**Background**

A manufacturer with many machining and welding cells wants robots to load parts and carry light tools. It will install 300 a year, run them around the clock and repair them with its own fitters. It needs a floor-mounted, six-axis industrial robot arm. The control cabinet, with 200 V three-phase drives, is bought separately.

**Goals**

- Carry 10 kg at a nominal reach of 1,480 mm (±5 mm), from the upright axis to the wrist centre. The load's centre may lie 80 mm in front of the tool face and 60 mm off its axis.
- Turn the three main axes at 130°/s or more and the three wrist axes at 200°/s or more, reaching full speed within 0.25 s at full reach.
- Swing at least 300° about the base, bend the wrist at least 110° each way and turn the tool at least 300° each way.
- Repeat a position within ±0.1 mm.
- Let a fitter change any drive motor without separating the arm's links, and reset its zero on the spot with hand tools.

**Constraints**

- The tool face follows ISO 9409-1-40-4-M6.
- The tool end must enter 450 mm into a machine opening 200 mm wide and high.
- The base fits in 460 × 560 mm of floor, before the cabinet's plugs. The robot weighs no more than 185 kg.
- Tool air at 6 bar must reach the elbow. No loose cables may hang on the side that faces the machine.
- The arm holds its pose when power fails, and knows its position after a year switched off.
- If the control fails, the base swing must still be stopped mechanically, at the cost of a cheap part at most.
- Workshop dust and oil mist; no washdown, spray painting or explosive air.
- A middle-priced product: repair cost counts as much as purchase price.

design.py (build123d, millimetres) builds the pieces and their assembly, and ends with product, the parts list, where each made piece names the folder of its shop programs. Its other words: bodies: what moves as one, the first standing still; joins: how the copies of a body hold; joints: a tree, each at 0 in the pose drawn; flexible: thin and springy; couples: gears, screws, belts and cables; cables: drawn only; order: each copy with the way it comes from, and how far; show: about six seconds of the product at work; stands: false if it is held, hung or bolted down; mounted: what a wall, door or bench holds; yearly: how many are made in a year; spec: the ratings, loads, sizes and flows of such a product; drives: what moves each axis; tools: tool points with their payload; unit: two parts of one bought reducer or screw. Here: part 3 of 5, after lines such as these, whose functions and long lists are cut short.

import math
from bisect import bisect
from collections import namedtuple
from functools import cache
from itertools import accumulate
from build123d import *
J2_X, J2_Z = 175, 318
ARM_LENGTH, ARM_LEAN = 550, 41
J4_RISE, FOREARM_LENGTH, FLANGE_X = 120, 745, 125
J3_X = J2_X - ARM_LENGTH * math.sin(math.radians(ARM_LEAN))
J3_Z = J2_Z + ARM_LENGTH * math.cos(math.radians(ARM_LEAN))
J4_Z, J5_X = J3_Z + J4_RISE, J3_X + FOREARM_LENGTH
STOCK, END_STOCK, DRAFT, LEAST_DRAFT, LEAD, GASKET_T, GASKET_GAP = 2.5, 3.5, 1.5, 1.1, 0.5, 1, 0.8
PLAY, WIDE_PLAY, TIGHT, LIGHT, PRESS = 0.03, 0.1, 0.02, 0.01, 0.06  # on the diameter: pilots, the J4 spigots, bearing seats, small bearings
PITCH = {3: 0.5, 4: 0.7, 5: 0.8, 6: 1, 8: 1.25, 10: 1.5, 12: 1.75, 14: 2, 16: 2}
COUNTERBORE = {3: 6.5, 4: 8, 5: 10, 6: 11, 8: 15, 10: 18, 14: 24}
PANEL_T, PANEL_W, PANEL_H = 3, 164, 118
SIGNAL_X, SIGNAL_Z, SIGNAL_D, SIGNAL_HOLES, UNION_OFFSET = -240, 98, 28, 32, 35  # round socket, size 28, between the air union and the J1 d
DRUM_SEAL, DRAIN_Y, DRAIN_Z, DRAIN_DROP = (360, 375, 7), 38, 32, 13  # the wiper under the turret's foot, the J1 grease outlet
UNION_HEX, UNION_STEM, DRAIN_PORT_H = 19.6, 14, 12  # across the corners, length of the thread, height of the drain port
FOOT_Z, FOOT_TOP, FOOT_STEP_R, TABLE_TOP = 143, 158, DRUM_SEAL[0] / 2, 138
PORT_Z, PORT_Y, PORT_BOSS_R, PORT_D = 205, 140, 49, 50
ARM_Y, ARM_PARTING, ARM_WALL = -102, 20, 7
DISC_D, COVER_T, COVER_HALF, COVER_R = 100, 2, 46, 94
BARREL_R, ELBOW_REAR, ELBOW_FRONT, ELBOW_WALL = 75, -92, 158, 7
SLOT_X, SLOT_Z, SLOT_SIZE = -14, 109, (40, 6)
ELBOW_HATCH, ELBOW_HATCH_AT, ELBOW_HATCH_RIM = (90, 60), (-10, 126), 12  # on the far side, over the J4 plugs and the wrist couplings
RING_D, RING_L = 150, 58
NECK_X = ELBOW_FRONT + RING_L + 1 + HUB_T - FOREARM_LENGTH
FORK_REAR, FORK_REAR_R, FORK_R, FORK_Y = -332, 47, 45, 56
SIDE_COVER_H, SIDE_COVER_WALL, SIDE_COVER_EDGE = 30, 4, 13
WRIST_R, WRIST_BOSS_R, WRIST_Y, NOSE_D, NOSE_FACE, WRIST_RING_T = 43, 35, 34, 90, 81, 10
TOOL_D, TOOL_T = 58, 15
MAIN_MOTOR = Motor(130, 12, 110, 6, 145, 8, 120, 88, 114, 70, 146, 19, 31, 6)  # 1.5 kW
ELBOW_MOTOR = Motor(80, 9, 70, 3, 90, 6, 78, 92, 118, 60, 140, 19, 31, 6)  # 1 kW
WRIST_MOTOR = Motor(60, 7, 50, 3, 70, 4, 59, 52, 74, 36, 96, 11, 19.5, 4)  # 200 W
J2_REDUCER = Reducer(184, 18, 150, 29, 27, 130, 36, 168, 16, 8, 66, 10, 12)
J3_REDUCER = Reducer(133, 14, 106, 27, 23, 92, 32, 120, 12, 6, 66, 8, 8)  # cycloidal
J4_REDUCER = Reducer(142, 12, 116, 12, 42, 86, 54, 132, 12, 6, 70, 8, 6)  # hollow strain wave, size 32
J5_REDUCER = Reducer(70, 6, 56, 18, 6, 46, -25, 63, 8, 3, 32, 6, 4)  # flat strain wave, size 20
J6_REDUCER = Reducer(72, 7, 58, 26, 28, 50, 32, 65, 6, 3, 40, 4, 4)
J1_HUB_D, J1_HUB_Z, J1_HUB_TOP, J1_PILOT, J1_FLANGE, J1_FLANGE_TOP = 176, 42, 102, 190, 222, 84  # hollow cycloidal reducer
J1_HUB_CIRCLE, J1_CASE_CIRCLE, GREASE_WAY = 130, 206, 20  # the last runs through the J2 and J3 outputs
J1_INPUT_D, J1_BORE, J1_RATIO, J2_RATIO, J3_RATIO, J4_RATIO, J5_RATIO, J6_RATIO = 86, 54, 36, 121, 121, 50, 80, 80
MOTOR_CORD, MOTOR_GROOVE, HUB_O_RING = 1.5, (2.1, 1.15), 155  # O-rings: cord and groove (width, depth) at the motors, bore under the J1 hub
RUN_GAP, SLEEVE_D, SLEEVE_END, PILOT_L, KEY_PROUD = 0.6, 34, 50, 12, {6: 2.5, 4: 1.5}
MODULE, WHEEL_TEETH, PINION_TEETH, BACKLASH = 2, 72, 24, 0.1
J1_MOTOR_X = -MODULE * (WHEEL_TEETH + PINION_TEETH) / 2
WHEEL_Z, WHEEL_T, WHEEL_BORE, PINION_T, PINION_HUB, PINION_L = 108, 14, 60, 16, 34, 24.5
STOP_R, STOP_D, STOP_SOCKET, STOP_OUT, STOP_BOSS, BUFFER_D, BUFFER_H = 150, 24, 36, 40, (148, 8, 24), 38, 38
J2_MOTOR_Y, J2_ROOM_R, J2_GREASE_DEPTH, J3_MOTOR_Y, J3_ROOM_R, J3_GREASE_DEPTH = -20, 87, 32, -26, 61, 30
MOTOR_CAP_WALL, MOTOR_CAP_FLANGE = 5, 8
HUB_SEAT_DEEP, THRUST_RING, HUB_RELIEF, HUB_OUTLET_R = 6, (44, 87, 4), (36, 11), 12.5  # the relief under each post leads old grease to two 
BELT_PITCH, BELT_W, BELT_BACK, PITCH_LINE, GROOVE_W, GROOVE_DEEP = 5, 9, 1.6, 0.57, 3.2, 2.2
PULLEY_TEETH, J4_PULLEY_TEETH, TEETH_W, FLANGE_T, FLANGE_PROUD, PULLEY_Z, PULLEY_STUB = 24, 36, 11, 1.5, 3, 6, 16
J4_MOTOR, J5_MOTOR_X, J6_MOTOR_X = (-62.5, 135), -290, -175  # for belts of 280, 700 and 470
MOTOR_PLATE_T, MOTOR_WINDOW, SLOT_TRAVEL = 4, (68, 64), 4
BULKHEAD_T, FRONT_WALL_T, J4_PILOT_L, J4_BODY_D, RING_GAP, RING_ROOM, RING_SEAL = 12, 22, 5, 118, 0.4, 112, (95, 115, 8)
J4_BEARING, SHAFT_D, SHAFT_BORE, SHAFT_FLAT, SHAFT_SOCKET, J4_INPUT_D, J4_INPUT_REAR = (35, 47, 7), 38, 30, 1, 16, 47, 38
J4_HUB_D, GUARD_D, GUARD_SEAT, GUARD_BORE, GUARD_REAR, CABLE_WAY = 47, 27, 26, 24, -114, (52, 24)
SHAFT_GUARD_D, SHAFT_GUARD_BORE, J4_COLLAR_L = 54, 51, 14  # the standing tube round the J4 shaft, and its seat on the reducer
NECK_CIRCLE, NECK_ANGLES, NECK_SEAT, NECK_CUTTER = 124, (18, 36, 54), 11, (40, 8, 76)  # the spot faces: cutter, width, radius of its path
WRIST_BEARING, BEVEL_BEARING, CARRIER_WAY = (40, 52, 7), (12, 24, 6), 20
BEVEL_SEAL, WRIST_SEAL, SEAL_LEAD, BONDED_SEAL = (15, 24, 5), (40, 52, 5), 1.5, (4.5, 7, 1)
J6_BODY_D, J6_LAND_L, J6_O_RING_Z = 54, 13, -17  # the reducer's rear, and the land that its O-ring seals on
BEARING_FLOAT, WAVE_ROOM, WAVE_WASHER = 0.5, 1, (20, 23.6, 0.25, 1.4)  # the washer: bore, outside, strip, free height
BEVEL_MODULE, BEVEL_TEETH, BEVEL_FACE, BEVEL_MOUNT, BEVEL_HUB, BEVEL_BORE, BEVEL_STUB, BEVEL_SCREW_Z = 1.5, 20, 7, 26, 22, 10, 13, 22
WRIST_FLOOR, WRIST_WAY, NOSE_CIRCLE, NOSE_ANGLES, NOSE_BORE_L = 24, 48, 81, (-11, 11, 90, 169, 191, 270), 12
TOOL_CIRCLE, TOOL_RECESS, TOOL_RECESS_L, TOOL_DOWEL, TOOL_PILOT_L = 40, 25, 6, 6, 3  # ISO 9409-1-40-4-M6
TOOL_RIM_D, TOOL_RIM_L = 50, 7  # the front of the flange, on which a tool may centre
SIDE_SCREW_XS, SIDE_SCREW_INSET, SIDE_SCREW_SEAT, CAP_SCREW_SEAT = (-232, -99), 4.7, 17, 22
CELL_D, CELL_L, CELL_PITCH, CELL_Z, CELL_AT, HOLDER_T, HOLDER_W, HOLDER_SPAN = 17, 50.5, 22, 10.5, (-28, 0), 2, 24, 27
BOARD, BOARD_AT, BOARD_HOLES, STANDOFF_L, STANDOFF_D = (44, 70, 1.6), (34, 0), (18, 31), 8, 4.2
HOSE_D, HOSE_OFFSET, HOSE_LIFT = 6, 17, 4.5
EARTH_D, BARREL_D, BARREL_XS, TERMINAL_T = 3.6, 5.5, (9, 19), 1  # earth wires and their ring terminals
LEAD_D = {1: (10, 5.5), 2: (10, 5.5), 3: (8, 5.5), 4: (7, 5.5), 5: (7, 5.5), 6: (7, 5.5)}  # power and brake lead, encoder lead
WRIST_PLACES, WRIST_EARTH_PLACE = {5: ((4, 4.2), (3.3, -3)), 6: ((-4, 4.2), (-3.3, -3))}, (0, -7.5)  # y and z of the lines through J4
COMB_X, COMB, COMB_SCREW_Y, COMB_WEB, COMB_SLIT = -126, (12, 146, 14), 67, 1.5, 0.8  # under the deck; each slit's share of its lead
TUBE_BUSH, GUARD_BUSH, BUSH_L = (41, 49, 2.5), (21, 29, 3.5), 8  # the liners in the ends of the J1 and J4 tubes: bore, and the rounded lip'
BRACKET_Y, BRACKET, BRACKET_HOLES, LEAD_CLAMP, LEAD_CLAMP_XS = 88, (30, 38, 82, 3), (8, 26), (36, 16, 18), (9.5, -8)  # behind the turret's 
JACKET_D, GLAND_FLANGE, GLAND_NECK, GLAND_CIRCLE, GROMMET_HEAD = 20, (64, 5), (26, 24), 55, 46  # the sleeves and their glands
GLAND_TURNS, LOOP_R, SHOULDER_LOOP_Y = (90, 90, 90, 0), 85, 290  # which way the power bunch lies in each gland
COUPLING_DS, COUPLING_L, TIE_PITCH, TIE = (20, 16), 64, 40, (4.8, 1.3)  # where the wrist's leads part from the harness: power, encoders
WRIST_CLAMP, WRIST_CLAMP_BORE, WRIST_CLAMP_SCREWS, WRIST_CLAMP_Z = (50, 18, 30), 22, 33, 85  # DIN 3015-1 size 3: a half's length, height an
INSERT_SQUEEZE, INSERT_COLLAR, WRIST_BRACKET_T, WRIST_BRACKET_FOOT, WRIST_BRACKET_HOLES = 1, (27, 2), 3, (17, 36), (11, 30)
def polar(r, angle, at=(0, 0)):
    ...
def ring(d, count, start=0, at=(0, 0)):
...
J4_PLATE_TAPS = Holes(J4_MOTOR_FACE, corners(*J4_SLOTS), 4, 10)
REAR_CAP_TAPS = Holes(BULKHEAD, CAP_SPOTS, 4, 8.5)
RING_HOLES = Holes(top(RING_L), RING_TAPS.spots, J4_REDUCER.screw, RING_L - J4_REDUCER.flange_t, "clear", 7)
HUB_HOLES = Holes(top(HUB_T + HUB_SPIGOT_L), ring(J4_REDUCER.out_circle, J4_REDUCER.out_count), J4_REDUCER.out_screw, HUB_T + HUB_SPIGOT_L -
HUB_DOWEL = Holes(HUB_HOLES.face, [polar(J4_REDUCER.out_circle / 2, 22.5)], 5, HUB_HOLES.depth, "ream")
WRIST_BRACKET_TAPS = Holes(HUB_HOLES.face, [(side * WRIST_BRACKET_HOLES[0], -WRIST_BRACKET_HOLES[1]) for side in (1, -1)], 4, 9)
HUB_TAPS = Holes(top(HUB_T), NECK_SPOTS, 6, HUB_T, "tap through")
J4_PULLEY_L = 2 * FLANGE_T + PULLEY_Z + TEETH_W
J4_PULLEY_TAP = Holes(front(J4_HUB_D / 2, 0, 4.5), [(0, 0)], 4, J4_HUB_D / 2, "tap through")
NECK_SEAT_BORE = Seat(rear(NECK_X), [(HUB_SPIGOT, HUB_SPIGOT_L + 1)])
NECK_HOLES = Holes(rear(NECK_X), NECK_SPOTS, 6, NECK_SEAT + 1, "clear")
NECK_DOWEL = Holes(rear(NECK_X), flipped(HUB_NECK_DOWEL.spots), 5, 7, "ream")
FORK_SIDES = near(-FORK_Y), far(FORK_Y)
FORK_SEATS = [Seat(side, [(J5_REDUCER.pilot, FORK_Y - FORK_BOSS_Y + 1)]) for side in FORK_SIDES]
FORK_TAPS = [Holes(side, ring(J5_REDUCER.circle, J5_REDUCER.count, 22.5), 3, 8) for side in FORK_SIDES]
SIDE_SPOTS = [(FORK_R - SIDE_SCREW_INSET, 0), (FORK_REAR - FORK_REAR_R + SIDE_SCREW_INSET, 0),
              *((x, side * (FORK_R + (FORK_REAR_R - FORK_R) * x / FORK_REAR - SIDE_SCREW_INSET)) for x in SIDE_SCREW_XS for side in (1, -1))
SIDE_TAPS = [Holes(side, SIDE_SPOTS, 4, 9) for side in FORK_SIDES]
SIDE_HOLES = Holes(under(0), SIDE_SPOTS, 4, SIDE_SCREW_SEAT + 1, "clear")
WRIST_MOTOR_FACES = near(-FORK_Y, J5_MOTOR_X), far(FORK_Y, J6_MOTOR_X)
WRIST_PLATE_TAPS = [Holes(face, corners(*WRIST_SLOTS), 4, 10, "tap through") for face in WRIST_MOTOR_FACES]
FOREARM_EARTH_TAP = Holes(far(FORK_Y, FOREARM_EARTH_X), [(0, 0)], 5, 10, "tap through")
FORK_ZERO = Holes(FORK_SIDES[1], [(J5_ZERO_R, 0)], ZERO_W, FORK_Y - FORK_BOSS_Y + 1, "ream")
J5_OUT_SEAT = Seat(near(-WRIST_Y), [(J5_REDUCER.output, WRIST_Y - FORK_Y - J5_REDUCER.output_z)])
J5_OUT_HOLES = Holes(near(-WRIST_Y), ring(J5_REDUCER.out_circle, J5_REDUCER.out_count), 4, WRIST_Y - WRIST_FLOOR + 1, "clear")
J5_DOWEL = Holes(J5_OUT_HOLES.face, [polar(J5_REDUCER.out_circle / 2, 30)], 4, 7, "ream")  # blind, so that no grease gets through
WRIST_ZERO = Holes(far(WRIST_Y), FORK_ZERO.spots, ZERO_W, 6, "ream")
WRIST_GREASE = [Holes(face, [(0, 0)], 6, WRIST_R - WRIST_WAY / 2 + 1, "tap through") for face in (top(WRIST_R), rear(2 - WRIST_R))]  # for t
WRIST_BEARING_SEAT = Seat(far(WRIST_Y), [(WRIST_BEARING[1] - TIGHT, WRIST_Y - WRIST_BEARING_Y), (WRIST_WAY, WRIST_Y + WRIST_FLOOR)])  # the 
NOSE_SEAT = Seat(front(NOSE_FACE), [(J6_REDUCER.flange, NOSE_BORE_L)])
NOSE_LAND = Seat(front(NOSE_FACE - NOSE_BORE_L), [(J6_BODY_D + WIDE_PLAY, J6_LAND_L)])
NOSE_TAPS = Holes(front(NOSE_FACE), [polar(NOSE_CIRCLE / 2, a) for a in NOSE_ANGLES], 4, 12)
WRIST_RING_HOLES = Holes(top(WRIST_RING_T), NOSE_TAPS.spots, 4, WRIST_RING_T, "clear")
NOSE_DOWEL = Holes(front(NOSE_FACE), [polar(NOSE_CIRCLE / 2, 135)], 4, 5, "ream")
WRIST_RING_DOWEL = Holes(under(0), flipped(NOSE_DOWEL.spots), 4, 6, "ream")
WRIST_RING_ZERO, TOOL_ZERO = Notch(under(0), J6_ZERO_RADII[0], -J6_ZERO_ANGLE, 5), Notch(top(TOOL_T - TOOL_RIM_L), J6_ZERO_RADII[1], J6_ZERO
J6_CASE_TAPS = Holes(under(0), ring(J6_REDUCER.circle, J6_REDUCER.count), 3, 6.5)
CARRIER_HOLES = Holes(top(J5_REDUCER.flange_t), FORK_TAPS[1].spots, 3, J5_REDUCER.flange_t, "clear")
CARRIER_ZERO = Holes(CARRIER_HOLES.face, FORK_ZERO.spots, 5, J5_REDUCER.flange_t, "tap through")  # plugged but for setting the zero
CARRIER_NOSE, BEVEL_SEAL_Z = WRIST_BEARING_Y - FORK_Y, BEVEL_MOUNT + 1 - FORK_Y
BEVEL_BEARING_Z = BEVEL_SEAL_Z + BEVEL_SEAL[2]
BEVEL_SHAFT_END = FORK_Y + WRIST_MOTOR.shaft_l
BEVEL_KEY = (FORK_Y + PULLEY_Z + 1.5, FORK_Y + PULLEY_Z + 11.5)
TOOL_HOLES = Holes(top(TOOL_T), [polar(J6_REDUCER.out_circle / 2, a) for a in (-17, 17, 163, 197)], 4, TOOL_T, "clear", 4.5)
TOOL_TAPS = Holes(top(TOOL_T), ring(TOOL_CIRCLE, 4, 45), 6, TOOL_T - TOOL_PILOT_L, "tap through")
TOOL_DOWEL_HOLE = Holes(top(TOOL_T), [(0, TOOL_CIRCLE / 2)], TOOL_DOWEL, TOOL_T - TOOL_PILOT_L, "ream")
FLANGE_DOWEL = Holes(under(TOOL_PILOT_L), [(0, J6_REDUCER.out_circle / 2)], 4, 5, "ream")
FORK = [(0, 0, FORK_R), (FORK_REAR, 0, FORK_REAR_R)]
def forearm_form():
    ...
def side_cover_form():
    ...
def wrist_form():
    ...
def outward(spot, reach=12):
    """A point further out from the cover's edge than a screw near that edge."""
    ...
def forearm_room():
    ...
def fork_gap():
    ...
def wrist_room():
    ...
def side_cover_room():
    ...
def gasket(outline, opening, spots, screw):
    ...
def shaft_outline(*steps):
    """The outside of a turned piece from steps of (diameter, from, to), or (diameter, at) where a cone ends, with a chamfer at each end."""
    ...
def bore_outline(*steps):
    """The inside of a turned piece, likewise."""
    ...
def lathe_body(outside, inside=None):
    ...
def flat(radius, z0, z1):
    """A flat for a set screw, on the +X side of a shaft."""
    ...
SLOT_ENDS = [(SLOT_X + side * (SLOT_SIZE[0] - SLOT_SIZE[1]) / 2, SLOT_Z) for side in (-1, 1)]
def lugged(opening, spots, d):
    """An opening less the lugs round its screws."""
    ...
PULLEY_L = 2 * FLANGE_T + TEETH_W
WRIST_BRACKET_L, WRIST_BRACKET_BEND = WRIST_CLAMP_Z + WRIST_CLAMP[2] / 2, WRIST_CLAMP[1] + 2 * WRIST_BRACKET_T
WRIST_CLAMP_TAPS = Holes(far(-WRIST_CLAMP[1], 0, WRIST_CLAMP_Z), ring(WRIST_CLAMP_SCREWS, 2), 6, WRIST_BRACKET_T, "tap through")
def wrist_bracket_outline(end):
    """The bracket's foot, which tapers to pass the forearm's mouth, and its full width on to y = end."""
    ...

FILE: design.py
def make_wrist_lead_bracket():
    back, t = -WRIST_CLAMP[1], WRIST_BRACKET_T
    with BuildPart() as bracket:
        section = [(-WRIST_BRACKET_FOOT[1], 0), (back, 0, 2 * t), (back, WRIST_BRACKET_L), (back - t, WRIST_BRACKET_L), (back - t, t, t), (-WRIST_BRACKET_FOOT[1], t)]
        extrude(front(0) * polygon(section), WRIST_CLAMP[0] / 2, both=True)
        prism(wrist_bracket_outline(0), top(0), WRIST_BRACKET_L, Mode.INTERSECT)
        drilled(WRIST_BRACKET_TAPS._replace(face=top(t), depth=t, kind="clear"), WRIST_CLAMP_TAPS)
    return bracket.part


NECK_ARCS = [(middle + side * (NECK_ANGLES[0] + 3), middle + side * (NECK_ANGLES[-1] - 3)) for middle in (0, 180) for side in (1, -1)]


def make_forearm():
    with BuildPart() as forearm:
        add(forearm_form())
        add(forearm_room(), mode=Mode.SUBTRACT)
        add(fork_gap(), mode=Mode.SUBTRACT)
        faced(NECK_SEAT_BORE.face)
        for side in FORK_SIDES:
            spot_faced(side, hull(FORK, -3))
        cutter, width, path = NECK_CUTTER
        with BuildSketch(mode=Mode.PRIVATE) as lands:
            for a, b in NECK_ARCS:
                SlotArc(Edge.make_three_point_arc(*(polar(path, t) for t in (a, (a + b) / 2, b))), cutter)
        spot_faced(front(NECK_X + NECK_SEAT), lands.sketch, width)
        bored(NECK_SEAT_BORE, *FORK_SEATS)
        drilled(NECK_HOLES, NECK_DOWEL, *FORK_TAPS, *SIDE_TAPS, *WRIST_PLATE_TAPS, FOREARM_EARTH_TAP, FORK_ZERO)
    return forearm.part


SIDE_NOTCHES = [slot(spot, outward(spot), 8.5) for spot in SIDE_SPOTS]
SIDE_RELIEF = Seat(under(0), [(J5_REDUCER.flange + 2, 10)])  # clears the J5 flange


def make_forearm_cover():
    with BuildPart() as cover:
        add(side_cover_form())
        add(side_cover_room(), mode=Mode.SUBTRACT)
        faced(under(0))
        for notch in SIDE_NOTCHES:
            spot_faced(top(SIDE_SCREW_SEAT), notch, SIDE_COVER_H)
        spot_faced(SIDE_RELIEF.face, circle(SIDE_RELIEF.steps[0][0]), -SIDE_RELIEF.steps[0][1])
        drilled(SIDE_HOLES)
    return cover.part


def make_forearm_gasket():
    opening = lugged(hull(FORK, SIDE_COVER_WALL + 1), SIDE_SPOTS, 13) + circle(SIDE_RELIEF.steps[0][0] - 1)
    return gasket(hull(FORK), opening.face(), SIDE_SPOTS, 4)


def make_wrist_body():
    with BuildPart() as body:
        add(wrist_form())
        add(wrist_room(), mode=Mode.SUBTRACT)
        faced(NOSE_SEAT.face)
        for seat in (J5_OUT_SEAT, WRIST_BEARING_SEAT):
            spot_faced(seat.face, circle(2 * WRIST_BOSS_R + 2))
        bored(J5_OUT_SEAT, WRIST_BEARING_SEAT, NOSE_SEAT)
        bored(NOSE_LAND)
        drilled(J5_OUT_HOLES, J5_DOWEL, NOSE_TAPS, NOSE_DOWEL, WRIST_ZERO, *WRIST_GREASE)
    return body.part


# The wrist bearing floats on the carrier's nose, which is hard-anodised for the lip seal, and the outer bevel bearing in its seat, against a wave washer.
CARRIER = (shaft_outline((WRIST_BEARING[0] - PLAY, CARRIER_NOSE, WRIST_Y - FORK_Y + BEARING_FLOAT), (WRIST_BEARING[0] + 4, WRIST_Y - FORK_Y + BEARING_FLOAT, -J5_REDUCER.rear),
                         (J5_REDUCER.pilot - PLAY, -J5_REDUCER.rear, 0), (J5_REDUCER.flange, 0, J5_REDUCER.flange_t)),
           bore_outline((BEVEL_BEARING[1] - LIGHT, CARRIER_NOSE, BEVEL_BEARING_Z + BEVEL_BEARING[2]), (CARRIER_WAY, BEVEL_BEARING_Z + BEVEL_BEARING[2], -WAVE_ROOM),
                        (BEVEL_BEARING[1] + PLAY, -WAVE_ROOM, J5_REDUCER.flange_t)))
# The shaft's collar is the seal's track; a cone leads the lip onto it.
SEAL_TRACK = BEVEL_MOUNT, FORK_Y + BEVEL_BEARING_Z - SEAL_LEAD
BEVEL_SHAFT = shaft_outline((BEVEL_BORE - PLAY, BEVEL_MOUNT - BEVEL_STUB, BEVEL_MOUNT), (BEVEL_SEAL[0], *SEAL_TRACK), (BEVEL_SEAL[0] - 2 * LEAD, FORK_Y + BEVEL_BEARING_Z),
                            (BEVEL_BEARING[0] + LIGHT, FORK_Y + BEVEL_BEARING_Z, FORK_Y + PULLEY_Z - 0.2), (WRIST_MOTOR.shaft - PLAY, FORK_Y + PULLEY_Z - 0.2, BEVEL_SHAFT_END))
BEVEL_END_TAP = Holes(top(BEVEL_SHAFT_END), [(0, 0)], 4, 10)
KEY_FLOOR = WRIST_MOTOR.shaft / 2 + KEY_PROUD[4] - 4


def key_outline(z0, z1, width):
    return slot((0, z0 + width / 2), (0, z1 - width / 2), width)


def make_bearing_carrier():
    with BuildPart() as carrier:
        lathe_body(*CARRIER)
        drilled(CARRIER_HOLES, CARRIER_ZERO)
    return carrier.part


SPACER_L = -BEVEL_BEARING_Z - BEVEL_BEARING[2]
SPACER = [(BEVEL_BEARING[0] / 2 + 1.5, z) for z in (0, SPACER_L)], [(BEVEL_BEARING[0] / 2 + 0.1, z) for z in (0, SPACER_L)]


def make_bearing_spacer():  # carries the pulley screw's clamp from one inner ring to the other
    with BuildPart() as spacer:
        lathe_body(*SPACER)
    return spacer.part


def make_bevel_shaft():
    with BuildPart() as shaft:
        lathe_body(BEVEL_SHAFT)
        flat(BEVEL_BORE / 2, BEVEL_SCREW_Z - 3, BEVEL_SCREW_Z + 3)
        spot_faced(front(KEY_FLOOR), key_outline(*BEVEL_KEY, 4))
        drilled(BEVEL_END_TAP)
    return shaft.part


WRIST_RING = shaft_outline((NOSE_D, 0, WRIST_RING_T)), bore_outline((J6_REDUCER.pilot, 0, WRIST_RING_T))
TOOL_FLANGE = (shaft_outline((TOOL_D, 0, TOOL_T - TOOL_RIM_L), (TOOL_RIM_D, TOOL_T - TOOL_RIM_L, TOOL_T)),
               bore_outline((J6_REDUCER.output, 0, TOOL_PILOT_L), (12, TOOL_PILOT_L, TOOL_T - TOOL_RECESS_L), (TOOL_RECESS, TOOL_T - TOOL_RECESS_L, TOOL_T)))


def make_wrist_ring():
    with BuildPart() as retainer:
        lathe_body(*WRIST_RING)
        drilled(WRIST_RING_HOLES, J6_CASE_TAPS, WRIST_RING_DOWEL)
        notched(WRIST_RING_ZERO)
    return retainer.part


def make_tool_flange():
    with BuildPart() as flange:
        lathe_body(*TOOL_FLANGE)
        drilled(TOOL_HOLES, TOOL_TAPS, TOOL_DOWEL_HOLE, FLANGE_DOWEL)
        notched(TOOL_ZERO)
    return flange.part


# ================================================================ bought pieces
def tapped(holes):
    """The threads of a group of holes, for the product's list."""
    return [{"male": False, "d": holes.d, "pitch": PITCH[holes.d], "from": tuple(holes.face.from_local_coords((x, y, 0))),
             "to": tuple(holes.face.from_local_coords((x, y, -holes.depth)))} for x, y in holes.spots]


def rings(*steps, mode=Mode.ADD):
    """Plain steps of (diameter, from, to) along z."""
    turned([(0, steps[0][1]), *(p for d, z0, z1 in steps for p in ((d / 2, z0), (d / 2, z1))), (0, steps[-1][2])], mode=mode)


@cache
def fastener(name):
    standard, size = name.split(" M")
    d, length = (int(v) for v in size.split("x"))
    tip = min(0.12 * d, 0.6)
    shank = [(0, -length), (d / 2 - tip, -length), (d / 2, tip - length), (d / 2, 0)]
    with BuildPart() as screw:
        if standard == "ISO4762":
            head, key = {3: (5.5, 2.5), 4: (7, 3), 5: (8.5, 4), 6: (10, 5), 8: (13, 6), 10: (16, 8), 12: (18, 10), 14: (21, 12)}[d]
            high, deep = d, 0.55 * d
            turned([*shank, (head / 2, 0), (head / 2, 0.9 * d), (0.45 * head, d), (0, d)])
        elif standard == "ISO7380":
            head, key = {3: (5.7, 2), 4: (7.6, 2.5), 5: (9.5, 3), 6: (10.5, 4)}[d]
            high, deep = 0.55 * d, 0.33 * d
            turned([*shank, (head / 2, 0), (head / 2, 0.15 * high), (0.45 * head, 0.4 * high), (0.34 * head, 0.75 * high), (0.6 * key + 0.1, high), (0, high)])
        else:
            key, high, deep = d / 2, 0, 0.39 * length
            turned([*shank, (0, 0)])
        prism(polygon(ring(key / math.cos(math.pi / 6), 6)), top(high), -deep, Mode.SUBTRACT)
    return screw.part


def plug_spots(motor):
    """Where the power lead and the encoder lead enter a motor, and the diameter of their plugs."""
    if motor is WRIST_MOTOR:
        return [(-24, side * 13, -motor.brake - 11) for side in (1, -1)], 11
    d = 22 if motor is MAIN_MOTOR else 16
    return [(motor.body / 2 + d / 2, side * (d / 2 + 2), -55) for side in (1, -1)], d


def motor_outline(motor):
    """The motor's square, cut back at the corners for its screws."""
    clear = motor.circle / 2 - COUNTERBORE[motor.screw] / 2 - 0.5
    return (polygon(corners(motor.body / 2, motor.body / 2)) & polygon(ring(2 * clear * math.sqrt(2), 4))).face()


@cache
def motor_stator(motor):
    with BuildPart() as stator:
        prism((polygon(corners(motor.square / 2, motor.square / 2)) & circle(motor.circle + 2.5 * motor.screw)).face(), top(0), -motor.flange)
        prism(motor_outline(motor), top(0), -motor.stator)
        rings((motor.pilot - PLAY, 0, motor.pilot_h))
        rings((motor.shaft + 6, -motor.stator, -motor.stator + 8), (0.52 * motor.body + RUN_GAP, -motor.stator + 8, -motor.flange - 4), (motor.shaft + 5 + RUN_GAP, -motor.flange - 4, motor.pilot_h), mode=Mode.SUBTRACT)
        drilled(Holes(top(0), ring(motor.circle, 4, 45), motor.screw, motor.flange, "clear"))
        spots, d = plug_spots(motor)
        for x, y, z in spots if motor is not WRIST_MOTOR else ():
            prism(circle(d), top(z, x, y), -30)
            prism(oblong(d, d - 4, 2), top(z - 14, x - d / 2, y), -14)
    return stator.part


@cache
def motor_brake(motor):
    with BuildPart() as brake:
        prism(motor_outline(motor), top(-motor.stator), motor.stator - motor.brake)
        rings((motor.shaft + RUN_GAP, -motor.brake, -motor.stator), mode=Mode.SUBTRACT)
    return brake.part


@cache
def motor_encoder(motor):
    with BuildPart() as encoder:
        turned([(0, -motor.length), (motor.encoder_d / 2, -motor.length, 4), (motor.encoder_d / 2, -motor.brake), (0, -motor.brake)])
        rings((motor.shaft + RUN_GAP, -motor.brake - 11, -motor.brake), mode=Mode.SUBTRACT)
        spots, d = plug_spots(motor)
        for x, y, z in spots if motor is WRIST_MOTOR else ():
            prism(oblong(2 * d, d, 1), top(-motor.brake, x + d / 2, y), -19)
    return encoder.part


def keyed_end(motor):
    """A motor shaft's end with its key, from just behind the flange on."""
    shoulder = PULLEY_Z if motor is WRIST_MOTOR else motor.pilot_h
    rings((motor.shaft + 5, -motor.flange - 6, shoulder), (motor.shaft - PLAY, shoulder, motor.shaft_l))
    prism(key_outline(shoulder + 1.5, motor.shaft_l - 2, motor.key - PLAY), front(motor.shaft / 2 + KEY_PROUD[motor.key]), -motor.key)
    drilled(end_tap(motor))


def end_tap(motor):
    return Holes(top(motor.shaft_l), [(0, 0)], motor.key, 2.5 * motor.key)


@cache
def motor_rotor(motor):
    with BuildPart() as rotor:
        rings((motor.shaft, -motor.brake - 10, -motor.stator + 9), (0.52 * motor.body, -motor.stator + 9, -motor.flange - 5))
        keyed_end(motor)
    return rotor.part


def case_holes(reducer, start):
    return Holes(top(reducer.flange_t), ring(reducer.circle, reducer.count, start), reducer.screw, reducer.flange_t, "clear")


def output_taps(reducer):
    return Holes(top(reducer.output_z), ring(reducer.out_circle, reducer.out_count), reducer.out_screw, 2.2 * reducer.out_screw)


def dowel_holes(face, holes, depth):
    """The holes in a bought unit's face for the dowels of the piece that lies on it."""
    return Holes(face, flipped(holes.spots), holes.d, depth, "ream")


def o_ring_groove(d, z, cord):
    prism(circle(d + 2) - circle(d - 1.6 * cord), top(z - 0.7 * cord), 1.4 * cord, Mode.SUBTRACT)


def o_ring(bore, cord):
    with BuildPart() as seal:
        Torus(bore / 2 + cord / 2, cord / 2)
    return seal.part


def cycloid_case(reducer):
    with BuildPart() as case:
        rings((reducer.pilot - 10, -reducer.rear, -PILOT_L), (reducer.pilot - PLAY, -PILOT_L, 0), (reducer.flange, 0, reducer.flange_t), (reducer.pilot, reducer.flange_t, reducer.front))
        rings((reducer.output + RUN_GAP, -reducer.rear, reducer.front), mode=Mode.SUBTRACT)
        o_ring_groove(reducer.pilot, -PILOT_L / 2, 2)
        drilled(case_holes(reducer, 180 / reducer.count))
    return case.part


def cycloid_output(reducer, dowel):
    with BuildPart() as output:
        rings((reducer.output - PLAY, 1 - reducer.rear, reducer.output_z))
        rings((SLEEVE_D + RUN_GAP, -reducer.rear, 8), (GREASE_WAY, 8, reducer.output_z), mode=Mode.SUBTRACT)
        drilled(output_taps(reducer), dowel)
    return output.part


def cycloid_input(motor, face_z):
    with BuildPart() as sleeve:
        start = face_z + motor.pilot_h + 1
        rings((SLEEVE_D, start, face_z + SLEEVE_END))
        rings((motor.shaft, start, face_z + motor.shaft_l), mode=Mode.SUBTRACT)
        keyway(motor.shaft, motor.key, top(start), motor.shaft_l - motor.pilot_h - 1)
        drilled(Holes(top(face_z + SLEEVE_END), [(0, 0)], 6, SLEEVE_END - motor.shaft_l, "clear"))
    return sleeve.part


J1_HUB_HOLES = Holes(top(J1_HUB_TOP), J1_HUB_TAPS.spots, 10, J1_HUB_TOP - J1_HUB_Z, "clear", 10.5)
J1_FLANGE_TAPS = Holes(top(J1_FLANGE_TOP), J1_CASE_HOLES.spots, 8, 22, "tap through")
J1_INPUT_TAPS = Holes(top(WHEEL_Z), WHEEL_HOLES.spots, 5, 11)
J1_O_RING_Z = J1_FLANGE_TOP + 8


def make_j1_reducer_hub():
    with BuildPart() as hub:
        rings((J1_HUB_D - PLAY, J1_HUB_Z, J1_HUB_TOP))
        rings((J1_INPUT_D + RUN_GAP, J1_HUB_Z, J1_HUB_TOP), mode=Mode.SUBTRACT)
        prism(circle(HUB_O_RING + 5) - circle(HUB_O_RING - 0.6), top(J1_HUB_Z), 1.6, Mode.SUBTRACT)
        drilled(J1_HUB_HOLES, J1_HUB_DOWEL)
    return hub.part


def make_j1_reducer_case():
    with BuildPart() as case:
        flange = J1_FLANGE_TOP - J1_FLANGE_TAPS.depth
        rings((J1_PILOT, J1_HUB_Z + 8, flange), (J1_FLANGE, flange, J1_FLANGE_TOP), (J1_PILOT - PLAY, J1_FLANGE_TOP, J1_FLANGE_TOP + 16),
              (J1_HUB_D + 5, J1_FLANGE_TOP + 16, J1_HUB_TOP + 4))
        rings((J1_HUB_D + RUN_GAP, J1_HUB_Z, J1_HUB_TOP + 0.3), (J1_INPUT_D + RUN_GAP, J1_HUB_TOP + 0.3, WHEEL_Z), mode=Mode.SUBTRACT)
        drilled(Holes(top(WHEEL_Z), J1_HUB_HOLES.spots, COUNTERBORE[10], 6, "drill"))
        o_ring_groove(J1_PILOT, J1_O_RING_Z, 2)
        drilled(J1_FLANGE_TAPS, J1_CASE_DOWEL)
    return case.part


def make_j1_reducer_input():
    with BuildPart() as shaft:
        rings((J1_INPUT_D, J1_HUB_Z + 4, WHEEL_Z), (WHEEL_BORE - PLAY, WHEEL_Z, WHEEL_Z + 5))
        rings((J1_BORE, J1_HUB_Z, WHEEL_Z + 5), mode=Mode.SUBTRACT)
        drilled(J1_INPUT_TAPS)
    return shaft.part


J4_INPUT_TAP = Holes(front(J4_INPUT_D / 2, 0, 6 - J4_INPUT_REAR), [(0, 0)], 4, (J4_INPUT_D - J4_BEARING[0]) / 2 + 0.5, "tap through")


def make_j4_reducer_case():
    with BuildPart() as case:
        r = J4_REDUCER
        collar = -r.rear - J4_COLLAR_L
        rings((SHAFT_GUARD_BORE - WIDE_PLAY, collar, -r.rear), (r.pilot - 16, -r.rear, -J4_PILOT_L), (r.pilot - WIDE_PLAY, -J4_PILOT_L, 0), (r.flange - WIDE_PLAY, 0, r.flange_t),
              (J4_BODY_D, r.flange_t, r.front))
        rings((J4_INPUT_D + RUN_GAP, collar, -6), (r.output + RUN_GAP, -6, r.front), mode=Mode.SUBTRACT)
        drilled(case_holes(r, 15), J4_DOWEL)
    return case.part


def make_j4_reducer_output():
    with BuildPart() as output:
        rings((J4_REDUCER.output - PLAY, -5.5, J4_REDUCER.output_z))
        rings((J4_INPUT_D + RUN_GAP, -6, J4_REDUCER.output_z), mode=Mode.SUBTRACT)
        drilled(output_taps(J4_REDUCER), HUB_DOWEL._replace(face=top(J4_REDUCER.output_z), depth=7))
    return output.part


def make_j4_reducer_input():
    with BuildPart() as shaft:
        socket, end = SHAFT_SOCKET - J4_INPUT_REAR, J4_REDUCER.output_z - 1
        rings((J4_INPUT_D, -J4_INPUT_REAR, end))
        rings((J4_BEARING[0], -J4_INPUT_REAR, socket), (SHAFT_BORE, socket, end), mode=Mode.SUBTRACT)
        drilled(J4_INPUT_TAP)
    return shaft.part


J5_OUTPUT_TAPS = Holes(under(J5_REDUCER.output_z), J5_OUT_HOLES.spots, 4, 11)


def make_j5_reducer_case():
    with BuildPart() as case:
        r = J5_REDUCER
        rings((r.pilot - PLAY, -r.rear, 0), (r.flange, 0, r.flange_t))
        rings((r.output + RUN_GAP, -r.rear, -6), (PULLEY_STUB + 1, -6, r.flange_t), mode=Mode.SUBTRACT)
        drilled(case_holes(r, 22.5))
    return case.part


def make_j5_reducer_output():
    with BuildPart() as output:
        rings((J5_REDUCER.output - PLAY, J5_REDUCER.output_z, -6.5))
        rings((PULLEY_STUB + RUN_GAP, -13.5, -6.5), mode=Mode.SUBTRACT)
        drilled(J5_OUTPUT_TAPS, dowel_holes(J5_OUTPUT_TAPS.face, J5_DOWEL, 6))
    return output.part


def make_j5_reducer_input():
    with BuildPart() as shaft:
        keyed_end(WRIST_MOTOR)
    return shaft.part


J6_OUTPUT_TAPS = Holes(top(J6_REDUCER.output_z), TOOL_HOLES.spots, 4, 11)
J6_CASE_HOLES = Holes(under(-J6_REDUCER.flange_t), J6_CASE_TAPS.spots, 3, J6_REDUCER.flange_t, "clear")


def make_j6_reducer_case():
    with BuildPart() as case:
        r = J6_REDUCER
        rings((J6_BODY_D, -r.rear, -r.flange_t), (r.flange - PLAY, -r.flange_t, 0), (r.pilot - PLAY, 0, r.front))
        rings((BEVEL_BORE + 4 + RUN_GAP, -r.rear, 0), (r.output + RUN_GAP, 0, r.front), mode=Mode.SUBTRACT)
        o_ring_groove(J6_BODY_D, J6_O_RING_Z, 2)
        drilled(J6_CASE_HOLES)
    return case.part


def make_j6_reducer_output():
    with BuildPart() as output:
        rings((J6_REDUCER.output - PLAY, 0.5, J6_REDUCER.output_z))
        rings((BEVEL_BORE + 4 + RUN_GAP, 0, 10.5), mode=Mode.SUBTRACT)
        drilled(J6_OUTPUT_TAPS, dowel_holes(J6_OUTPUT_TAPS.face, FLANGE_DOWEL, 6))
    return output.part


def make_j6_reducer_input():
    with BuildPart() as shaft:
        shoulder, screw = BEVEL_MOUNT - NOSE_FACE, BEVEL_SCREW_Z - NOSE_FACE
        rings((BEVEL_BORE - PLAY, shoulder - BEVEL_STUB, shoulder), (BEVEL_BORE + 4, shoulder, 10))
        flat(BEVEL_BORE / 2, screw - 3, screw + 3)
    return shaft.part


BEVEL_TAP = Holes(front(BEVEL_HUB / 2, 0, BEVEL_SCREW_Z), [(0, 0)], 4, (BEVEL_HUB - BEVEL_BORE) / 2 + 0.5, "tap through")


def make_mitre_gear():
    """Straight teeth that run toward the cone's apex, the origin."""
    pitch, slant = BEVEL_MODULE * BEVEL_TEETH / 2, math.sqrt(0.5)
    cone, inner = pitch / slant, 1 - BEVEL_FACE * slant / pitch
    back = lambda height: (pitch + height * slant, pitch - height * slant)
    heights = [BEVEL_MODULE * k for k in (-1.25, -0.8, -0.4, 0, 0.5, 1)]
    flank = [(back(h)[0] * pitch / back(h)[1], involute(cone + h, cone, BEVEL_TEETH / slant, 0.12) / slant) for h in heights]
    tip, root = back(BEVEL_MODULE + 0.2), back(-2 * BEVEL_MODULE)
    with BuildPart() as gear:
        outline = toothed(BEVEL_TEETH, flank).outer_wire()
        add(Solid.make_loft([Pos(0, 0, z) * outline.scale(z / pitch, about=(0, 0, 0)) for z in (0.5 * pitch, 1.3 * pitch)], ruled=True))
        turned([(0, root[1] * inner), (root[0] * inner, root[1] * inner), (tip[0] * inner, tip[1] * inner), tip, root, (0, root[1])], mode=Mode.INTERSECT)
        rings((BEVEL_HUB, root[1] - 0.5, BEVEL_MOUNT))
        rings((BEVEL_BORE, 0, BEVEL_MOUNT), mode=Mode.SUBTRACT)
        drilled(BEVEL_TAP)
    return gear.part


def sleeve(bore, outside, length):
    with BuildPart() as tube:
        Cylinder(outside / 2, length, align=UP)
        Cylinder(bore / 2, length, align=UP, mode=Mode.SUBTRACT)
    return tube.part


def inner_ring(bore, outside, width):
    return sleeve(bore, bore + 0.32 * (outside - bore), width)


def outer_ring(bore, outside, width):
    return sleeve(bore + 0.32 * (outside - bore) + RUN_GAP, outside, width)


def lip_seal(shaft, outside, width):
    """Its open side, at z = 0, faces the grease."""
    with BuildPart() as seal:
        r, out, size = shaft / 2, outside / 2, min(width / 7, 1)
        lip = [(r + dr * size, z * size) for dr, z in ((0.8, 3.5), (-0.1 / size, 2), (1, 0.8), (2.6, 0.8))]
        turned([(out, 0), (out, width), (lip[0][0], width), *lip, (lip[-1][0], width - 2 * size), (out - 2 * size, width - 2 * size), (out - 2 * size, 0)])
    return seal.part

def belt(span, teeth):
    with BuildPart() as band:
        wheels = [(0, 0, pulley_radius(PULLEY_TEETH)), (span, 0, pulley_radius(teeth))]
        prism(hull(wheels, -BELT_BACK) - hull(wheels), top(0), BELT_W)
    return band.part


def ribbed_plug(d, head, leads=()):
    """A rubber plug with two ribs; as a grommet, with a hole for each lead of (place, diameter)."""
    shank, rib = d / 2 + 0.1, d / 2 + 0.5
    with BuildPart() as plug:
        turned([(0, -7), (d / 2 - 0.6, -7), (rib, -5), (shank, -5), (shank, -4), (rib, -2.5), (shank, -2.5), (shank, 0), (head / 2, 0), (head / 2, 2.5, 1.5), (0, 2.5)])
        for place, lead_d in leads:
            prism(circle(lead_d, place), top(-7), 10, Mode.SUBTRACT)
    return plug.part


def make_slot_plug():
    with BuildPart() as plug:
        prism(slot(*SLOT_ENDS, SLOT_SIZE[1] + 0.5), near(0), -7)
    return plug.part


def make_ring_terminal():
    with BuildPart() as terminal:
        prism(hull([(0, 0, 5), (BARREL_XS[0] + 1, 0, 2)]), top(0), TERMINAL_T)
        prism(circle(BARREL_D - 0.2), front(BARREL_XS[0], 0, BARREL_D / 2), BARREL_XS[1] - BARREL_XS[0])
        prism(circle(EARTH_D), front(BARREL_XS[0] + 2, 0, BARREL_D / 2), BARREL_XS[1], Mode.SUBTRACT)
        drilled(Holes(top(TERMINAL_T), [(0, 0)], 5, TERMINAL_T, "clear"))
    return terminal.part


def make_power_socket():
    """A bulkhead housing with its insert and two latches, whose levers pivot on the long sides; z = 0 on the wall."""
    with BuildPart() as housing:
        prism(oblong(113, 43, 4), top(0), 4)
        prism(oblong(93, 41, 5), top(0), 27)
        prism(oblong(78, 34, 6), top(27), -10, Mode.SUBTRACT)
        prism(oblong(77, 32, 6), top(0), -15)
        for side in (1, -1):
            prism((oblong(33, 53, 3, (side * 43.5, 0)) - oblong(33, 40, 2, (side * 40.5, 0))).face(), top(16), 12)
        drilled(SOCKET_TAPS._replace(face=top(4), depth=4, kind="clear"))
    return housing.part


def make_signal_socket():
    with BuildPart() as socket:
        prism(oblong(SIGNAL_HOLES + 8, SIGNAL_HOLES + 8, 4), top(0), 3)
        rings((SIGNAL_D - 0.5, -15, 0), (SIGNAL_D + 4, 0, 18))
        prism(circle(SIGNAL_D - 2), top(18), -10, Mode.SUBTRACT)
        drilled(SIGNAL_TAPS._replace(face=top(3), depth=3, kind="clear"))
    return socket.part


def liner(tube_bore, bore, lip_d, lip_h):
    """A bush with a rounded mouth; z = 0 on the tube's end."""
    with BuildPart() as bush:
        shank = (tube_bore + PRESS) / 2
        turned([(bore / 2, -BUSH_L), (shank - LEAD, -BUSH_L), (shank, LEAD - BUSH_L), (shank, 0), (lip_d / 2, 0), (lip_d / 2, lip_h), (bore / 2, lip_h, lip_h)])
    return bush.part


def make_lead_comb():
    """The leads snap in from below, through its slits."""
    with BuildPart() as comb:
        prism(oblong(*COMB[:2], 2), top(0), COMB[2])
        for y, d in COMB_ROW.values():
            extrude(front(0, -y, COMB[2] / 2) * circle(d), COMB[0], both=True, mode=Mode.SUBTRACT)
            prism(polygon(corners(COMB[0], COMB_SLIT * d / 2)), top(COMB[2] / 2, 0, -y), COMB[2], Mode.SUBTRACT)
        drilled(COMB_TAPS._replace(face=top(COMB[2]), depth=COMB[2], kind="clear"))
    return comb.part


WRIST_LINES = [*(lead for axis in WRIST_PLACES for lead in zip(WRIST_PLACES[axis], LEAD_D[axis])), (WRIST_EARTH_PLACE, EARTH_D)]


def make_wrist_clamp():
    """One of its two halves, with the bore along z and the split at y = 0."""
    length, height, width = WRIST_CLAMP
    with BuildPart() as half:
        prism(oblong(length, width, 4), far(0), height)
        extrude(circle(WRIST_CLAMP_BORE), width, both=True, mode=Mode.SUBTRACT)
        drilled(WRIST_CLAMP_TAPS._replace(face=far(height), depth=height, kind="clear"))
    return half.part


def make_clamp_insert():  # at its free size
    (collar, t), end = INSERT_COLLAR, WRIST_CLAMP[2] / 2
    with BuildPart() as insert:
        rings((collar, -end - t, -end), (WRIST_CLAMP_BORE + INSERT_SQUEEZE, -end, end), (collar, end, end + t))
        for place, d in WRIST_LINES:
            extrude(circle(d, place), end + t, both=True, mode=Mode.SUBTRACT)
    return insert.part


LEAD_CLAMP_TAP = Holes(top(0), [(0, 0)], 5, LEAD_CLAMP[2], "tap through")


def make_lead_clamp():
    with BuildPart() as clamp:
        prism(oblong(*LEAD_CLAMP[:2], 2), top(0), -LEAD_CLAMP[2])
        for x, d in zip(LEAD_CLAMP_XS, LEAD_D[1]):
            extrude(near(0, x, -LEAD_CLAMP[2] / 2) * circle(d), LEAD_CLAMP[1], both=True, mode=Mode.SUBTRACT)
        drilled(LEAD_CLAMP_TAP)
    return clamp.part


JACKET_PLACES = ring(JACKET_D, 2)


def make_harness_gland():
    """Its flange squeezes a grommet onto the leads, and its oval neck holds the ends of both sleeves."""
    (flange, t), (neck, length) = GLAND_FLANGE, GLAND_NECK
    with BuildPart() as gland:
        prism(circle(flange), top(0), t)
        prism(slot(*JACKET_PLACES, neck), top(0), length)
        prism(slot(*JACKET_PLACES, JACKET_D), top(0), length, Mode.SUBTRACT)
        fillet(gland.faces().sort_by(Axis.Z)[-1].inner_wires()[0].edges(), 2)
        prism(circle(GROMMET_HEAD + 1), top(0), 2.1, Mode.SUBTRACT)
        drilled(Holes(top(t), ring(GLAND_CIRCLE, 4, 45), 4, t, "clear"))
    return gland.part


COUPLING_SPOTS = [polar((SHAFT_GUARD_D + d) / 2, side * 15) for d, side in zip(COUPLING_DS, (1, -1))]


def make_cable_tie():
    held = [(0, 0, SHAFT_GUARD_D / 2), *((*spot, d / 2) for spot, d in zip(COUPLING_SPOTS[::-1], COUPLING_DS[::-1]))]
    with BuildPart() as tie:
        extrude(hull(held, -TIE[1]) - hull(held), TIE[0] / 2, both=True)
    return tie.part


def make_wave_washer():  # at its free height
    bore, outside, strip, height = WAVE_WASHER
    edges = [Edge.make_spline([Vector(*polar(d / 2, a), (height - strip) * (1 + math.cos(math.radians(3 * a))) / 2) for a in range(0, 360, 10)], periodic=True) for d in (bore, outside)]
    with BuildPart() as washer:
        add(Solid.extrude(Face.make_surface_from_curves(*edges), (0, 0, strip)))
    return washer.part


def make_hose_clip():
    with BuildPart() as clip:
        prism(oblong(12, 22, 2, (0, 5)), top(0), 1.5)
        extrude(front(0, HOSE_OFFSET, HOSE_LIFT) * circle(HOSE_D + 3), 6, both=True)
        extrude(front(0, HOSE_OFFSET, HOSE_LIFT) * circle(HOSE_D + 0.2), 6, both=True, mode=Mode.SUBTRACT)
        drilled(Holes(top(1.5), [(0, 0)], 4, 1.5, "clear"))
    return clip.part


def make_cell_clip():  # as the cells spread its jaws; free, they are 0.3 closer
    with BuildPart() as clip:
        prism(oblong(2 * HOLDER_SPAN + 12, HOLDER_W, 3), top(0), HOLDER_T)
        for x in (CELL_PITCH / 2, -CELL_PITCH / 2):
            extrude(near(0, x, CELL_Z) * circle(CELL_D + 3), HOLDER_W / 2, both=True)
            extrude(near(0, x, CELL_Z) * circle(CELL_D), HOLDER_W / 2, both=True, mode=Mode.SUBTRACT)
        faced(top(CELL_Z + 4))
        drilled(Holes(top(HOLDER_T), [(HOLDER_SPAN, 0), (-HOLDER_SPAN, 0)], 3, HOLDER_T, "clear"))
    return clip.part


def make_air_union():
    with BuildPart() as union:
        prism(polygon(ring(UNION_HEX, 6)), top(0), 5)
        rings((UNION_TAPS.d, -UNION_STEM, 0), (13, 0, 13))
        rings((HOSE_D + 0.1, -UNION_STEM, 13), mode=Mode.SUBTRACT)
    return union.part


DRAIN_PORT_TAP = Holes(top(DRAIN_PORT_H), [(0, 0)], 8, DRAIN_PORT_H)


def make_drain_port():
    """It takes the drain tube inside the box; outside it has only the thread of its plug, so no air hose fits it."""
    with BuildPart() as port:
        prism(polygon(ring(UNION_HEX, 6)), top(0), DRAIN_PORT_H)
        rings((UNION_TAPS.d, -UNION_STEM, 0))
        rings((HOSE_D + 0.1, -UNION_STEM, 0), mode=Mode.SUBTRACT)
        drilled(DRAIN_PORT_TAP)
    return port.part


def make_drain_elbow():
    with BuildPart() as elbow:
        rings((DRAIN_TAP.d, -8, 0), (13, 0, DRAIN_DROP + 6))
        prism(circle(11), rear(0, 0, DRAIN_DROP), 18)
        prism(circle(5), top(-8), DRAIN_DROP + 10, Mode.SUBTRACT)
        prism(circle(HOSE_D + 0.1), rear(0, 0, DRAIN_DROP), 18, Mode.SUBTRACT)
    return elbow.part


def solid_pin(d, length, chamfer_l=0):
    with BuildPart() as pin:
        Cylinder(d / 2, length, align=UP)
        if chamfer_l:
            chamfer(pin.edges().filter_by(GeomType.CIRCLE), chamfer_l)
    return pin.part


def make_key():
    with BuildPart() as key:
        prism(key_outline(*BEVEL_KEY, 4 - PLAY), front(KEY_FLOOR), 4)
    return key.part


# ================================================================ where the links and their units stand
ORIGIN = Location()
ARM = Plane((J2_X, ARM_Y, J2_Z), (J3_X - J2_X, 0, J3_Z - J2_Z), (0, -1, 0)).location
ELBOW, WRIST = Pos(J3_X, 0, J3_Z), Pos(J5_X, 0, J4_Z)
PANEL = rear(PANEL_X, 0, BOX_Z).location
PANEL_INSIDE = front(PANEL_X, 0, BOX_Z).location
J1_MOTOR = under(TABLE_TOP, J1_MOTOR_X).location
J1_PINION = Pos(J1_MOTOR_X, 0, TABLE_TOP - MAIN_MOTOR.shaft_l)
J1_WHEEL = Pos(0, 0, WHEEL_Z) * Rot(0, 0, 180 / WHEEL_TEETH)
J2_UNIT, J2_MOTOR = J2_FACE.location, near(J2_MOTOR_Y, J2_X, J2_Z).location * Rot(0, 0, 180)
J3_UNIT, J3_MOTOR = ELBOW * J3_FACE.location, ELBOW * near(J3_MOTOR_Y).location * Rot(0, 0, 90)
ARM_TURN = Rot(0, 0, 90 + ARM_LEAN)
RING = ELBOW * RING_FACE.location
J4_UNIT, HUB = RING, RING * Pos(0, 0, RING_L + 1)
J4_SHAFT_AT, J4_PULLEY_AT = ELBOW * front(ELBOW_REAR - J4_PULLEY_L, 0, J4_RISE).location, ELBOW * BULKHEAD.location
REAR_CAP = J4_PULLEY_AT * Pos(0, 0, GASKET_GAP)
J4_PLATE = ELBOW * J4_MOTOR_FACE.location
J4_MOTOR_AT = J4_PLATE * Rot(0, 0, 90)
J5_MOTOR_AT, J6_MOTOR_AT = (WRIST * face.location for face in WRIST_MOTOR_FACES)
J5_UNIT, CARRIER_AT = (WRIST * side.location for side in FORK_SIDES)
BEVEL_AT, J6_UNIT = WRIST * far(0).location, WRIST * NOSE_SEAT.face.location
J6_TURN = Rot(0, 0, 180 / BEVEL_TEETH)
J6_GEAR = WRIST * front(0).location * J6_TURN
TOOL = WRIST * front(FLANGE_X - TOOL_T).location
SMALL_MOTORS = [J4_MOTOR_AT, J5_MOTOR_AT, J6_MOTOR_AT]
PULLEYS = [at * Pos(0, 0, PULLEY_Z) for at in (*SMALL_MOTORS, J5_UNIT, CARRIER_AT)]
BELT_Z = PULLEY_Z + 2 * FLANGE_T + (TEETH_W - BELT_W) / 2
J4_SPAN = math.hypot(J4_MOTOR[0], J4_MOTOR[1] - J4_RISE)
J4_BELT = J4_PLATE * Pos(0, 0, BELT_Z) * Rot(0, 0, math.degrees(math.atan2(J4_MOTOR[1] - J4_RISE, -J4_MOTOR[0])))
SIDE_COVERS = [at * Pos(0, 0, GASKET_GAP) for at in (J5_UNIT, CARRIER_AT)]
MOTOR_CAPS = J2_BACK.location, ELBOW * J3_BACK.location
ELBOW_LID_AT = ELBOW * ELBOW_HATCH_FACE.location
*UNIONS, DRAIN_PORT = *places(ELBOW, AIR_TAP), *places(ORIGIN, UNION_TAPS)
TERMINALS = [EARTH_TAP.face.location, ARM * ARM_EARTH_TAP.face.location * Rot(0, 0, 180), *(at * Rot(0, 0, -90) for at in places(ELBOW, ELBOW_EARTH_TAPS)),
             WRIST * FOREARM_EARTH_TAP.face.location * Rot(0, 0, 180)]
GLANDS = [link * seat.face.location * Rot(0, 0, turn) for link, seat, turn in zip((ORIGIN, ARM, ARM, ELBOW), (OUTLET_SEAT, *ARM_GLAND_SEATS, INLET_SEAT), GLAND_TURNS)]
BRACKETS = [Rot(0, 0, turn) * Pos(0, BRACKET_Y, TABLE_TOP) for turn in (180, 0)]
LEAD_CLAMPS = [near(BRACKET[3] - BRACKET_Y, 0, PORT_Z).location, far(BRACKET_Y - BRACKET[3], 0, PORT_Z).location]
THRUST_RINGS = [ARM * floor.location for floor in POCKET_FLOORS]
UNDER_HATCH = ELBOW * front(ELBOW_HATCH_AT[0], 0, J4_RISE).location
COUPLINGS = [UNDER_HATCH * Pos(*spot, -COUPLING_L / 2) for spot in COUPLING_SPOTS]
CLIPS = places(ARM, CLIP_TAPS)
BONDED_SEALS = places(WRIST, J5_OUT_HOLES._replace(face=far(-WRIST_FLOOR)))
HUB_FRONT = HUB * HUB_HOLES.face.location
WRIST_CLAMP_AT, GUARD_ENDS = HUB_FRONT * Pos(0, 0, WRIST_CLAMP_Z), (ELBOW * rear(GUARD_REAR, 0, J4_RISE).location, HUB_FRONT)
CELL_CLIP = PANEL_INSIDE * Pos(*CELL_AT)
BOARD_PLACE = PANEL_INSIDE * Pos(*BOARD_AT, STANDOFF_L - PANEL_T)
STOP = Pos(-STOP_R, 0, J1_FLANGE_TOP) * Rot(0, 0, 180)


def set_screw(frame, holes, shaft_r, length):
    """A set screw, run in until it bears on its shaft."""
    outside = math.hypot(holes.face.origin.X, holes.face.origin.Y)
    return frame * holes.face.location * Pos(0, 0, shaft_r + length - outside)


def motor_screws(at, motor):
    return places(at, Holes(under(-motor.flange), ring(motor.circle, 4, 45), motor.screw, 0))


# name: standard, body (or one for each), places
# Socket screws are class 12.9. Screws go in with medium threadlocker, which also seals the grease plugs and the open threads.
# The earth screws go in dry, and so do those of the panel and the lids, whose heads bond them through masked seats.
SCREWS = {
    "J1 hub screw": ("ISO4762 M10x65", "base", places(ORIGIN, J1_HUB_HOLES)),
    "Wheel screw": ("ISO4762 M5x16", "j1 input", places(J1_WHEEL, WHEEL_HOLES)),
    "J1 case screw": ("ISO4762 M8x60", "turret", places(ORIGIN, J1_CASE_HOLES)),
    "Stop pin screw": ("ISO4026 M8x10", "turret", [STOP * front(STOP_D / 2 - SHAFT_FLAT + 10, 0, STOP_SOCKET / 2).location]),
    "Bracket screw": ("ISO7380 M5x8", "turret", places(ORIGIN, BRACKET_TAPS, BRACKET[3])),
    "Lead clamp screw": ("ISO7380 M5x20", "turret", [at * Pos(0, 0, BRACKET[3]) for at in LEAD_CLAMPS]),
    "J1 grease plug": ("ISO4026 M8x10", "turret", places(ORIGIN, J1_GREASE)),
    "J1 drain plug": ("ISO4026 M8x10", "base", places(DRAIN_PORT, DRAIN_PORT_TAP)),
    "Pinion set screw": ("ISO4026 M4x6", "j1 rotor", [set_screw(J1_PINION, PINION_TAP, (MAIN_MOTOR.shaft - PLAY) / 2, 6)]),
    "J1 motor screw": ("ISO4762 M8x25", "turret", motor_screws(J1_MOTOR, MAIN_MOTOR)),
    "Turret screw": ("ISO4762 M14x40", "turret", places(ORIGIN, FOOT_TAPS, FOOT_TOP - TABLE_TOP)),
    "J2 case screw": ("ISO4762 M8x35", "turret", places(ORIGIN, J2_CASE_TAPS, J2_REDUCER.flange_t)),
    "J2 motor screw": ("ISO4762 M8x22", "turret", motor_screws(J2_MOTOR, MAIN_MOTOR)),
    "Input gear screw": ("ISO4762 M6x30", ["j2 rotor", "j3 rotor"], [at * Pos(0, 0, SLEEVE_END) for at in (J2_MOTOR, J3_MOTOR)]),
    "J2 grease plug": ("ISO4026 M8x10", "turret", [places(ORIGIN, holes, -1.5)[0] for holes in J2_GREASE]),
    "Shoulder cap screw": ("ISO4762 M4x16", "turret", places(ORIGIN, SHOULDER_CAP_TAPS, GASKET_GAP + MOTOR_CAP_FLANGE)),
    "J2 output screw": ("ISO4762 M12x45", "upper arm", places(THRUST_RINGS[0], J2_OUT_HOLES._replace(face=top(THRUST_RING[2])))),
    "J3 output screw": ("ISO4762 M8x35", "upper arm", places(THRUST_RINGS[1], J3_OUT_HOLES._replace(face=top(THRUST_RING[2])))),
    "Hub grease plug": ("ISO4026 M8x10", "upper arm", [at for holes in HUB_OUTLETS for at in places(ARM, holes)]),
    "Hub cover screw": ("ISO7380 M6x12", "upper arm", [places(ARM, holes, COVER_T)[0] for holes in (COVER_TAP, DISC_TAP)]),
    "Accessory plug": ("ISO4026 M8x10", "upper arm", places(ARM, PAD_TAPS, -1.5)),
    "Clip screw": ("ISO7380 M4x8", "upper arm", places(ARM, CLIP_TAPS, 1.5)),
    "J3 case screw": ("ISO4762 M6x25", "elbow", places(ELBOW, J3_CASE_TAPS, J3_REDUCER.flange_t)),
    "J3 motor screw": ("ISO4762 M6x20", "elbow", motor_screws(J3_MOTOR, ELBOW_MOTOR)),
    "J3 grease plug": ("ISO4026 M8x10", "elbow", [places(ELBOW, holes, -2)[0] for holes in J3_GREASE]),
    "Elbow cap screw": ("ISO4762 M4x16", "elbow", places(ELBOW, ELBOW_CAP_TAPS, GASKET_GAP + MOTOR_CAP_FLANGE)),
    "Elbow lid screw": ("ISO7380 M4x10", "elbow", places(ELBOW, ELBOW_LID_TAPS, GASKET_GAP + PANEL_T)),
    "Ring screw": ("ISO4762 M6x65", "elbow", places(RING, RING_HOLES)),
    "J4 set screw": ("ISO4026 M4x6", "j4 input", [set_screw(at, holes, J4_BEARING[0] / 2 - SHAFT_FLAT, 6) for at, holes in ((J4_UNIT, J4_INPUT_TAP), (J4_PULLEY_AT, J4_PULLEY_TAP))]),
    "Rear cap screw": ("ISO4762 M4x30", "elbow", places(ELBOW, REAR_CAP_TAPS, GASKET_GAP + CAP_SCREW_SEAT)),
    "J4 motor screw": ("ISO4762 M4x12", "elbow", motor_screws(J4_MOTOR_AT, WRIST_MOTOR)),
    "J4 plate screw": ("ISO4762 M4x12", "elbow", places(ELBOW, J4_PLATE_TAPS, MOTOR_PLATE_T)),
    "Hub screw": ("ISO4762 M6x25", "forearm", places(HUB, HUB_HOLES)),
    "Wrist bracket screw": ("ISO7380 M4x10", "forearm", places(HUB, WRIST_BRACKET_TAPS, WRIST_BRACKET_T)),
    "Wrist clamp screw": ("ISO4762 M6x40", "forearm", places(HUB_FRONT, WRIST_CLAMP_TAPS, 2 * WRIST_CLAMP[1])),
    "Neck screw": ("ISO4762 M6x20", "forearm", places(HUB, HUB_TAPS, NECK_SEAT)),
    "J5 motor screw": ("ISO4762 M4x12", "forearm", motor_screws(J5_MOTOR_AT, WRIST_MOTOR)),
    "J6 motor screw": ("ISO4762 M4x12", "forearm", motor_screws(J6_MOTOR_AT, WRIST_MOTOR)),
    "J5 plate screw": ("ISO4762 M4x12", "forearm", places(WRIST, WRIST_PLATE_TAPS[0], MOTOR_PLATE_T)),
    "J6 plate screw": ("ISO4762 M4x12", "forearm", places(WRIST, WRIST_PLATE_TAPS[1], MOTOR_PLATE_T)),
    "J5 case screw": ("ISO4762 M3x12", "forearm", places(WRIST, FORK_TAPS[0], J5_REDUCER.flange_t)),
    "Carrier screw": ("ISO4762 M3x12", "forearm", places(WRIST, FORK_TAPS[1], J5_REDUCER.flange_t)),
    "Zero plug": ("ISO4026 M5x5", "forearm", places(CARRIER_AT, CARRIER_ZERO)),
    "Near cover screw": ("ISO4762 M4x25", "forearm", places(WRIST, SIDE_TAPS[0], GASKET_GAP + SIDE_SCREW_SEAT)),
    "Far cover screw": ("ISO4762 M4x25", "forearm", places(WRIST, SIDE_TAPS[1], GASKET_GAP + SIDE_SCREW_SEAT)),
    "Pulley screw": ("ISO7380 M4x10", ["j4 rotor", "j5 rotor", "j6 rotor", "j5 input", "bevel shaft"], [at * Pos(0, 0, PULLEY_L + FLANGE_T) for at in PULLEYS]),
    "Gear set screw": ("ISO4026 M4x6", ["bevel shaft", "j6 input"], [set_screw(at, BEVEL_TAP, BEVEL_BORE / 2 - SHAFT_FLAT, 6) for at in (BEVEL_AT, J6_GEAR)]),
    "J5 output screw": ("ISO4762 M4x16", "wrist", [at * Pos(0, 0, BONDED_SEAL[2]) for at in BONDED_SEALS]),
